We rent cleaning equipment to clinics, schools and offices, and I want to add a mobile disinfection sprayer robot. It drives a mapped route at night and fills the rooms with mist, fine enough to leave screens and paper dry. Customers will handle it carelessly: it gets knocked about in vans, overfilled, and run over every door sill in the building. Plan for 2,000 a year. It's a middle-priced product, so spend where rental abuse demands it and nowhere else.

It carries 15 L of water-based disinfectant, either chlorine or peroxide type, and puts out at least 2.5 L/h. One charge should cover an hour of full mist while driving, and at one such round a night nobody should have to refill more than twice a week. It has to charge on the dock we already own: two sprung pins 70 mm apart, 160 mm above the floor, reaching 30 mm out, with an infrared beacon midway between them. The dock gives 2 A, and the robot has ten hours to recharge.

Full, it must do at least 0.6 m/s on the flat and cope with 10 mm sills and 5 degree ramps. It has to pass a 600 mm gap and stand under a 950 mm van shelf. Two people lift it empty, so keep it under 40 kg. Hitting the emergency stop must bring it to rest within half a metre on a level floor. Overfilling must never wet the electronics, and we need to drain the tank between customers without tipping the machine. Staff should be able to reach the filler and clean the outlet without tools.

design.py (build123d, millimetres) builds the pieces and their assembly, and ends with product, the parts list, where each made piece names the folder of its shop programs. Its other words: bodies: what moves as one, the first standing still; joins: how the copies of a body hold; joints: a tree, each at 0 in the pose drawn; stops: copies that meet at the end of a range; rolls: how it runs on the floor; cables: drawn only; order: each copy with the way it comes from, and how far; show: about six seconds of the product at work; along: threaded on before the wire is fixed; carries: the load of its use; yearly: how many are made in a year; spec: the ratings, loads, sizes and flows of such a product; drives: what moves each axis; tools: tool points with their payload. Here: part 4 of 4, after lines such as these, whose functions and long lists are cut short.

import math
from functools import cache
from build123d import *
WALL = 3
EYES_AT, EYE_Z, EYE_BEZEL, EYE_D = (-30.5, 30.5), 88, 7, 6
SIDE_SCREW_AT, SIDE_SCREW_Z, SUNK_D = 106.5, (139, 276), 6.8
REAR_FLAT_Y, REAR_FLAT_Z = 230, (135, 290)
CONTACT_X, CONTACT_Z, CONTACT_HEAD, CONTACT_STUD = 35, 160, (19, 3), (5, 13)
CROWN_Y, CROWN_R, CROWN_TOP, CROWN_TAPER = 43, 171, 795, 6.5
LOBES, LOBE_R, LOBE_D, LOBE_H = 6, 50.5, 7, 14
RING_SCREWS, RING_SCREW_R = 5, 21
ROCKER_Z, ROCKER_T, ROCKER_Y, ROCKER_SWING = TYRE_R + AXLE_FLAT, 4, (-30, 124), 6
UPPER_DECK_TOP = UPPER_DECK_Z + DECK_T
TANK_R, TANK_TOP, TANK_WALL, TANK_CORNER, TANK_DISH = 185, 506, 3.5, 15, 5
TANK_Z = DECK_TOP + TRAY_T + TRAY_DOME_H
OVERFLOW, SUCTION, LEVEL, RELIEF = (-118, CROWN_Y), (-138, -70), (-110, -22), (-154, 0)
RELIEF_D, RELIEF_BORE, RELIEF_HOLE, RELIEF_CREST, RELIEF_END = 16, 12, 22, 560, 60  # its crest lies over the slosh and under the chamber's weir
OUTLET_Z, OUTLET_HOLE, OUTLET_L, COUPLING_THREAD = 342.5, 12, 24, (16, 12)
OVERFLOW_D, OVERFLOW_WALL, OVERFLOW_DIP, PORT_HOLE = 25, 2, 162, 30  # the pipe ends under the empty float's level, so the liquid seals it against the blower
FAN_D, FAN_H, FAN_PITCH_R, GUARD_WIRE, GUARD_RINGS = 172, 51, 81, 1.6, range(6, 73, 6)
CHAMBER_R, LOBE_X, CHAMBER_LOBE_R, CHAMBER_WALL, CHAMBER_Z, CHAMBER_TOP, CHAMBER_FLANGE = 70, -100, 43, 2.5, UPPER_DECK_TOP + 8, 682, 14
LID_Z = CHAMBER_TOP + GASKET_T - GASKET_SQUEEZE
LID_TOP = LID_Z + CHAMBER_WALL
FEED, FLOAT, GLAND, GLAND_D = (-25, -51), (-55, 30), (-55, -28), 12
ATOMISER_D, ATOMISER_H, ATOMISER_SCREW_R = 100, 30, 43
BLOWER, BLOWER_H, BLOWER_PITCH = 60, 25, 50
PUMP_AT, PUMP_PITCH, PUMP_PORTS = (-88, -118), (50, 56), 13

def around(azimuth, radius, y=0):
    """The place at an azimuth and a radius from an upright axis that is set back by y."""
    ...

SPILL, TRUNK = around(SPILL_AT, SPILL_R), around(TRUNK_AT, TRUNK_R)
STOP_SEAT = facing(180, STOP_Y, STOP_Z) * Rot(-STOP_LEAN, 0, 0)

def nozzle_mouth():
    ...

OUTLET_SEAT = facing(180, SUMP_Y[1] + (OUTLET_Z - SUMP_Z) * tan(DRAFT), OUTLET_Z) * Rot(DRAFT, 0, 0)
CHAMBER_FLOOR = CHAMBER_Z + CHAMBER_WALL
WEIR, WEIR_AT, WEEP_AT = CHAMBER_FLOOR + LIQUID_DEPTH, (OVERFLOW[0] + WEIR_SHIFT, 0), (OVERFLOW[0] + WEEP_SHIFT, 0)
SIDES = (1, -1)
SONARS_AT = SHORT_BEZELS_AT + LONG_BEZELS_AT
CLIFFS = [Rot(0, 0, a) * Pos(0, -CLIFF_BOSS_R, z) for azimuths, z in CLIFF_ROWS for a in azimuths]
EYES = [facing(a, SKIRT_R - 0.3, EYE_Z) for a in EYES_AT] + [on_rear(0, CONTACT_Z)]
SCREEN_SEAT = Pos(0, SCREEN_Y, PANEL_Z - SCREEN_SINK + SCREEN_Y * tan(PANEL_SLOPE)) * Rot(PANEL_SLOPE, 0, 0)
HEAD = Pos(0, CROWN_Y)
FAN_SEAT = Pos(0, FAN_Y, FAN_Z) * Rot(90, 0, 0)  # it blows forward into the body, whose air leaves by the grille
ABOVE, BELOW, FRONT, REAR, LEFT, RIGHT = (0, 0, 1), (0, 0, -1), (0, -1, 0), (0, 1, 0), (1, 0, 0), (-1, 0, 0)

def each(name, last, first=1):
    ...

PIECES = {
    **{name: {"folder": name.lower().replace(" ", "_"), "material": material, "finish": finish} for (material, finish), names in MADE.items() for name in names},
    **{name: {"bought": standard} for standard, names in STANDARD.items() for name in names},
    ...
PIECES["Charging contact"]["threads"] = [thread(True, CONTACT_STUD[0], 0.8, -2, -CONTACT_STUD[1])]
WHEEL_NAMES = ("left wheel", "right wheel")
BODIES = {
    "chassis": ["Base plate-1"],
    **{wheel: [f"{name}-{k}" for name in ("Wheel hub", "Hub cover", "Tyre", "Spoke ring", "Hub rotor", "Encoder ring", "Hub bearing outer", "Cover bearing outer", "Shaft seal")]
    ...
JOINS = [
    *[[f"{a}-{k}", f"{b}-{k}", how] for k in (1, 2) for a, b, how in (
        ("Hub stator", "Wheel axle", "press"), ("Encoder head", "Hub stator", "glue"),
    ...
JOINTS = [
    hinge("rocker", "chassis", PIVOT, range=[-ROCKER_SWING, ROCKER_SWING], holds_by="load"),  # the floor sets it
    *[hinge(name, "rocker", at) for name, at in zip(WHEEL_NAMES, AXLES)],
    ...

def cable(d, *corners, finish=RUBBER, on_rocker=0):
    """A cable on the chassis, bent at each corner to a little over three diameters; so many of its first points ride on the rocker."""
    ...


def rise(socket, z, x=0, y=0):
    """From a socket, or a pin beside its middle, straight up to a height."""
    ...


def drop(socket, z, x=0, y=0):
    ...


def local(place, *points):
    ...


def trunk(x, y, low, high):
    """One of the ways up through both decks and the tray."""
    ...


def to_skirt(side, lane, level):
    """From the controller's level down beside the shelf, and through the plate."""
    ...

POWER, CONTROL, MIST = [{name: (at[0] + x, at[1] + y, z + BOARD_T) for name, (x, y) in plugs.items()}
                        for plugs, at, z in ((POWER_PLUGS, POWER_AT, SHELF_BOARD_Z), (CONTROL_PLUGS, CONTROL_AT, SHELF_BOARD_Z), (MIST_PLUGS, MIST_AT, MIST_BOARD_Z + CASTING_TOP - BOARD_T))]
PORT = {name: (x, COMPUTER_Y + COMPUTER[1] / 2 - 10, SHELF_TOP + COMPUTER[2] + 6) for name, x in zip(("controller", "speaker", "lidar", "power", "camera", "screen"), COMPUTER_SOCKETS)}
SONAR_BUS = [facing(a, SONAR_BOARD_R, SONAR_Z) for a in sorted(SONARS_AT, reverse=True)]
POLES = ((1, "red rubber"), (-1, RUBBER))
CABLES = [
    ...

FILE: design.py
    *[cable(3, (s * CONTACT_X, REAR_FLAT_Y - WALL - 5.1, CONTACT_Z + 18), (s * CONTACT_X, REAR_FLAT_Y - WALL - 5.1, 252), *drop(POWER["dock"], 252, 2 * s), finish=finish)
      for s, finish in POLES],
    cable(2, (0, REAR_FLAT_Y - 12, CONTACT_Z), (0, 206, CONTACT_Z), (-70, 192, 175), (-70, 192, 225), *drop(CONTROL["dock"], 225)),
    cable(2.5, *rise(CONTROL["sonars"], 266), *to_skirt(1, 3, 266), *local(SONAR_BUS[0], (3, 0, -20), (3, 0, -5.6))),
    *[cable(2.5, *local(a, (-3, 0, -5.6), (-3, 0, -16)), *local(b, (3, 0, -16), (3, 0, -5.6))) for a, b in zip(SONAR_BUS, SONAR_BUS[1:])],
    *[cable(2, *rise(CONTROL[name], 270 + 3 * lane, y=6 * lane - 6), *to_skirt(s, lane, 270 + 3 * lane), *end) for name, s, k in (("left", 1, 1), ("right", -1, 0)) for lane, end in enumerate((
        [(s * 150, -105, 80), *local(CLIFFS[2 + k], (0, -14, 20), (0, -14, 7))], local(CLIFFS[k], (s * 6, -12, 22), (s * 6, -12, 7)), local(EYES[k], (0, 0, -24), (0, 0, -12))))],
    *[cable(2.6, *rise(POWER["mist"], 290 + 1.5 * s, 2.5 * s), *trunk(3.2 + s, 3.2 - s, 290 + 1.5 * s, 570 + 1.5 * s), *drop(MIST["power"], 570 + 1.5 * s, y=2.5 * s), finish=finish) for s, finish in POLES],
    cable(3, *rise(CONTROL["mist"], 296), *trunk(-3.2, -3.2, 296, 560), *drop(MIST["link"], 560), finish="grey rubber"),
    *[cable(1.4, *rise(POWER["stop"], 306 + s + t / 2, 2.5 * s + 1.25 * t), *trunk(0.8 * s - 3.2, 0.8 * t + 3.2, 306 + s + t / 2, 700 + 2 * s + t), (172, 62, 700 + 2 * s + t), (110, 100, 712 + 2 * s + t),
            *local(STOP_SEAT, (-4.4 * s, 6.65 * t, -72), (-4.4 * s, 6.65 * t, -33)), finish="yellow rubber") for s in SIDES for t in SIDES],
    cable(4, *rise(PORT["screen"], 280), *trunk(3.2, -3.2, 280, 640), (60, -125, 640), local(SCREEN_SEAT, (38, 13, -9))[0]),
    cable(5, *local(HEAD, (-41, -21, CHAMBER_FLOOR + ATOMISER_H), (-41, -21, 630), (*GLAND, 668), (*GLAND, 726)), (GLAND[0], -70, 704), *drop(MIST["atomiser"], 680)),
    cable(2.5, (-84, CROWN_Y - BLOWER / 2, LID_TOP + 2), (-84, -5, LID_TOP + 4), (-70, -75, 690), *drop(MIST["blower"], 670)),
    cable(2.5, *local(HEAD, (*FLOAT, LID_Z + 10), (*FLOAT, 717)), (-68, 15, 717), (-66, -70, 714), (-63, -106, 680), *drop(MIST["chamber"], 660)),
    cable(3, (*LEVEL, TANK_TOP + 8), (*LEVEL, 550), (-70, -40, 550), (-50, -100, 550), *drop(MIST["tank"], 550)),
    cable(2.5, *local(FAN_SEAT, (*around(60, FAN_PITCH_R - 4.8), 32), (*around(60, FAN_PITCH_R + 8), 32)), (80, 110, 565), (82, 0, 558), (60, -80, 558), *drop(MIST["fan"], 558)),
    cable(2.5, (PUMP_AT[0] + 17, PUMP_AT[1] - 50, UPPER_DECK_TOP + 21), (PUMP_AT[0] + 30, PUMP_AT[1] - 50, UPPER_DECK_TOP + 21), (PUMP_AT[0] + 32, PUMP_AT[1] - 56, 562), *drop(MIST["pump"], 562)),
]


def put(names, way=ABOVE, travel=40):
    return {"put": [names] if isinstance(names, str) else names, "from": list(way), "travel": travel}


def group(name, first, *steps):
    return {"group": name, "steps": [put(first), *steps]}


def outward(azimuth):
    return (*around(azimuth, 1), 0)


def wheel_steps(k, out, inward):
    return [
        group(f"stator {k}", f"Hub stator-{k}", put(f"Encoder head-{k}", inward)),
        group(f"hub {k}", f"Wheel hub-{k}", put([f"Hub bearing outer-{k}", f"Hub bearing inner-{k}"], inward), put(f"Hub rotor-{k}", inward)),
        group(f"cover {k}", f"Hub cover-{k}", put(f"Shaft seal-{k}", inward), put([f"Cover bearing outer-{k}", f"Cover bearing inner-{k}"], out), put(f"Encoder ring-{k}", out)),
        group(f"wheel {k}", f"Wheel axle-{k}", put(f"@stator {k}", out), put(f"@hub {k}", out, 50), put(f"@cover {k}", inward, 70),
              put(each("Cover screw", LOBES * k, LOBES * (k - 1) + 1), inward), put(f"Tyre-{k}", out, 60), put(f"Spoke ring-{k}", out),
              put(each("Ring screw", RING_SCREWS * k, RING_SCREWS * (k - 1) + 1), out), put(f"Lead bush-{k}", inward)),
    ]


def castor(k):
    return [f"Castor stem-{k}", f"Castor hood-{k}", *each("Castor wheel", 2 * k, 2 * k - 1), *each("Castor tread", 2 * k, 2 * k - 1)]


BEZELS = each("Short bezel", 3) + each("Long bezel", 2)
STOP_WAY, OUTLET_WAY = STOP_SEAT.z_axis.direction, OUTLET_SEAT.z_axis.direction
ORDER = [
    put("Base plate-1"), put(each("Clinch nut", 12, 9)), put(each("Plate grommet", 4)), put(each("Rocker buffer", 4), BELOW), put(castor(1), BELOW), put("Castor nut-1"),
    *wheel_steps(1, LEFT, RIGHT), *wheel_steps(2, RIGHT, LEFT),
    group("rocker", "Rocker-1", put(each("Clinch nut", 8)), put("Pivot bush-1", LEFT), put("Pivot bush-2", RIGHT), put("Pivot bar-1", LEFT, 290),
          put("Rocker hanger-1", LEFT), put("Rocker hanger-2", RIGHT), put("Pivot screw-1", LEFT), put("Pivot screw-2", RIGHT), put(castor(2), BELOW), put("Castor nut-2"),
          put("@wheel 1", BELOW, 100), put("@wheel 2", BELOW, 100), put(each("Axle cap", 2), BELOW), put(each("Clamp screw", 8), BELOW, 50)),
    put("@rocker", BELOW, 160), put(each("Hanger screw", 4), BELOW, 60),
    put(each("Battery stop", 2)), put(each("Stop screw", 4)), put("Battery-1"), put("Battery pad-1"), put("Brake resistor-1"), put(each("Resistor screw", 2)),
    group("shelf", "Shelf-1", put(each("Board standoff", 8) + each("Shelf nut", 8), BELOW), put(["Servo driver-1", "Computer-1"]), put(each("Case screw", 8)),
          put(["Power board-1", "Controller board-1"]), put(each("Board screw", 8))),
    put("@shelf", ABOVE, 100), put(each("Shelf screw", 6)),
    group("lidar", "Lidar stand-1", put(["Lidar base-1", "Lidar head-1"]), put(each("Lidar screw", 4), BELOW), put("Lidar mask-1", ABOVE, 50)),
    put("@lidar"), put(each("Lidar stand screw", 4)),
    put(each("Column", 4)), put(each("Column screw", 4), BELOW),
    *[group(f"strut {k}", f"Side strut-{k}", put(each("Strut standoff", 2 * k, 2 * k - 1), outward(s * SIDE_SCREW_AT + 180), 15), put(f"Strut nut-{k}"), put(f"Strut nut-{k + 2}", BELOW))
      for k, s in enumerate(SIDES, 1)],
    put("@strut 1"), put("@strut 2"), put(each("Strut screw", 2), BELOW),
    *[group(f"sonar {k}", name, put([f"Sonar-{k}", *each("Sonar can", 2 * k, 2 * k - 1)], outward(a + 180)), put(each("Sonar screw", 2 * k, 2 * k - 1), outward(a + 180), 15)) for k, (name, a) in enumerate(zip(BEZELS, SONARS_AT), 1)],
    group("skirt", "Skirt-1", put(each("Cliff sensor", 4), ABOVE, 70), put(each("Cliff screw", 4)), *[put(f"@sonar {k}", outward(a)) for k, a in enumerate(SONARS_AT, 1)],
          put("Left lens-1", LEFT), put("Right lens-1", RIGHT), *[put(f"Infrared eye-{k}", outward(a)) for k, a in enumerate(EYES_AT, 1)], put("Bead ring-1")),
    put("@skirt", BELOW, 130), put(each("Skirt screw", 4), BELOW, 70),
    group("tank deck", "Tank deck-1", put(each("Deck nut", 4), BELOW), put(each("Deck nut", 6, 5)), put("Trunk grommet-1"), put("Camera bracket-1", BELOW), put(each("Bracket screw", 2), BELOW),
          put(["Depth camera-1", *each("Lens ring", 2)], FRONT), put(each("Camera screw", 2), REAR), put(each("Tank post", 4)), put(each("Post screw", 4), BELOW)),
    put("@tank deck", ABOVE, 70), put(each("Column screw", 8, 5)), put(each("Strut screw", 4, 3)), put("Waist band-1", ABOVE, 220), put(each("Band screw", 4)),
    put("Spill pipe-1", ABOVE, 300), put("Drip tray-1", ABOVE, 210),
    group("tank", "Tank-1", put("Filler pipe-1"), put("Tank outlet-1", OUTLET_WAY), put("Drain coupling-1", OUTLET_WAY),
          put([*each("Port grommet", 2), "Hose grommet-1", "Relief grommet-1"]), put("Tank level switch-1", ABOVE, 180)),
    put("@tank", ABOVE, 200),
    group("lid", "Chamber lid-1", put("Splash baffle-1", BELOW), put(each("Baffle screw", 3), BELOW), put("Chamber level switch-1", BELOW), put("Switch nut-1"), put("Cable gland-1"), put("Gland nut-1", BELOW),
          put(["Blower frame-1", "Blower rotor-1"]), put(each("Blower screw", 4))),
    group("mist pipe", "Mist pipe-1", put("O-ring-1", BELOW), put("O-ring-2")),
    group("chamber", "Mist chamber-1", put("Overflow pipe-1", BELOW), put("Atomiser-1", ABOVE, 160), put(each("Atomiser screw", 3), ABOVE, 160), put("Lid gasket-1"),
          put("@lid", ABOVE, 120), put(each("Lid screw", 7)), put("@mist pipe")),
    group("fan", "Fan wall-1", put(each("Fan nut", 4), REAR), put(each("Fan nut", 6, 5)), put(["Fan frame-1", "Fan rotor-1"], FRONT), put("Fan guard-1", FRONT), put(each("Fan screw", 4), FRONT, 70)),
    group("mist board", "Casting floor-1", put("Mist board-1"), put("Board casting-1")),
    group("upper deck", "Upper deck-1", put(each("Board standoff", 12, 9) + each("Deck nut", 10, 7), BELOW), put(["Trunk grommet-2", *each("Deck grommet", 2)]), put(each("Tank pad", 4), BELOW),
          put("@chamber", ABOVE, 200), put(each("Leg screw", 4), BELOW), put(each("Post", 4)), put(each("Post screw", 8, 5), BELOW), put("@fan", ABOVE, 250), put(each("Fan wall screw", 2), BELOW),
          put("Pump-1"), put(each("Pump screw", 4)), put("@mist board"), put(each("Board screw", 12, 9))),
    put("@upper deck", ABOVE, 280), put(each("Post screw", 12, 9)),
    {"put": ["Relief hose-1"], "in_place": "threaded"},
    group("suction hose", "Suction hose-1", put("Hose clip-1", BELOW, 15)), put("@suction hose", ABOVE, 250),
    group("feed hose", "Feed hose-1", put(each("Hose clip", 3, 2), BELOW, 15)), put("@feed hose", ABOVE, 180),
    group("front shell", "Front shell-1", put("Camera window-1", FRONT)), put("@front shell", FRONT, 260), put(each("Front shell screw", 2), REAR),
    group("rear shell", "Rear shell-1", put([*each("Charging contact", 2), "Infrared eye-3", "Power button-1"], REAR), put([*each("Contact nut", 2), "Button nut-1"], FRONT),
          put(each("Ring terminal", 2), FRONT), put(each("Terminal nut", 2), FRONT), put("Speaker-1", FRONT), put(each("Speaker screw", 4), FRONT)),
    put("@rear shell", REAR, 260), *[put(each("Rear shell screw", 2 * k, 2 * k - 1), outward(s * SIDE_SCREW_AT)) for k, s in enumerate(SIDES, 1)],
    group("upper shell", "Upper shell-1", put(["Stop button-1", "Stop head-1"], STOP_WAY), put("Stop nut-1", -STOP_WAY), put("Stop contacts-1", -STOP_WAY)),
    put("@upper shell", ABOVE, 450), put(each("Cup sleeve", 4), ABOVE, 70), put(each("Pillar", 4), ABOVE, 70),
    group("panel", "Panel-1", put("Screen-1", BELOW)), put("@panel", ABOVE, 100), put("Crown-1", ABOVE, 80), put(each("Crown sleeve", 4)), put(each("Crown screw", 4)),
    put("Filler cap-1", ABOVE, 60), put("Grille-1", ABOVE, 60), put("Nozzle-1", ABOVE, 70),
]

product = {
    "name": "Mobile disinfection sprayer robot",
    "yearly": 2000,
    "pieces": PIECES,
    "bodies": BODIES,
    "joins": JOINS,
    "joints": JOINTS,
    "stops": [{"joint": "rocker", "at": end, "between": ["Rocker-1", f"Rocker buffer-{k}"]} for end, k in ((-ROCKER_SWING, 1), (ROCKER_SWING, 2))],
    "drives": [
        *[{"joint": name, "by": [f"Hub stator-{k}", f"Hub rotor-{k}"], "rated": 4, "peak": 10, "speed": 573, "brake": False} for k, name in enumerate(WHEEL_NAMES, 1)],
        {"joint": "lidar head", "by": ["Lidar base-1", "Lidar head-1"], "rated": 0.005, "peak": 0.01, "speed": 3600},
        {"joint": "fan", "by": ["Fan frame-1", "Fan rotor-1"], "rated": 0.05, "peak": 0.1, "speed": 15000},
        {"joint": "blower", "by": ["Blower frame-1", "Blower rotor-1"], "rated": 0.002, "peak": 0.004, "speed": 27000},
    ],
    "rolls": {"along": FRONT, "wheels": [["left wheel", "Tyre-1"], ["right wheel", "Tyre-2"], *[[f"castor wheel {k}", f"Castor tread-{k}"] for k in (3, 4)]]},
    "tools": [{"on": "Tank-1", "at": [0, 0, (TANK_Z + TANK_TOP) / 2], "payload_kg": 15}],
    "carries": [{"on": ["Tank-1"], "newtons": 150}],
    "cables": CABLES,
    "order": ORDER,
    "show": [
        {"move": {"lidar head": 540, "nozzle": 180}, "seconds": 1.2},
        {"move": {"roll": 40, "front castor": 90, "lidar head": 900, "fan": 360, "blower": 540}, "seconds": 0.8, "steady": True},
        {"move": {"roll": 700, "castor wheel 1": 1000, "castor wheel 2": -1000, "lidar head": 2160, "fan": 2160, "blower": 3240}, "seconds": 2.6},
        {"move": {"nozzle": 360, "lidar head": 2880, "fan": 3240, "blower": 4860}, "seconds": 1.4},
    ],
    "spec": {
        "size": [500, 500, 830],  # 795 to the crown's rim, and the nozzle above it
        "grams": 33000,
        "volts": 25.2,
        "flows": [
            {"of": "water", "bar": 0.5, "in": [*SUCTION, TANK_Z + TANK_WALL + 8], "out": [FEED[0], FEED[1] + CROWN_Y, LID_Z + 1], "bore": 3},
            {"of": "water", "bar": 0.02, "in": [WEIR_AT[0], CROWN_Y, WEIR - 2], "out": [*OVERFLOW, TANK_TOP - OVERFLOW_DIP + 2], "bore": 10},
            {"of": "water", "bar": 0.02, "in": list(local(OUTLET_SEAT, (0, 0, -2))[0]), "out": list(local(OUTLET_SEAT, (0, 0, OUTLET_L + 10))[0]), "bore": 5},  # with its plug in, which opens the coupling
            {"of": "water", "bar": 0.02, "in": [*RELIEF, TANK_TOP - TANK_WALL - 1], "out": [*SPILL, RELIEF_END + 2], "bore": 10},
            {"of": "air", "bar": 0.001, "in": [LOBE_X, CROWN_Y + 20, LID_Z + 1], "out": list(nozzle_mouth().offset(-3).origin + Vector(0, CROWN_Y, 0)), "bore": 8},
        ],
    },
}
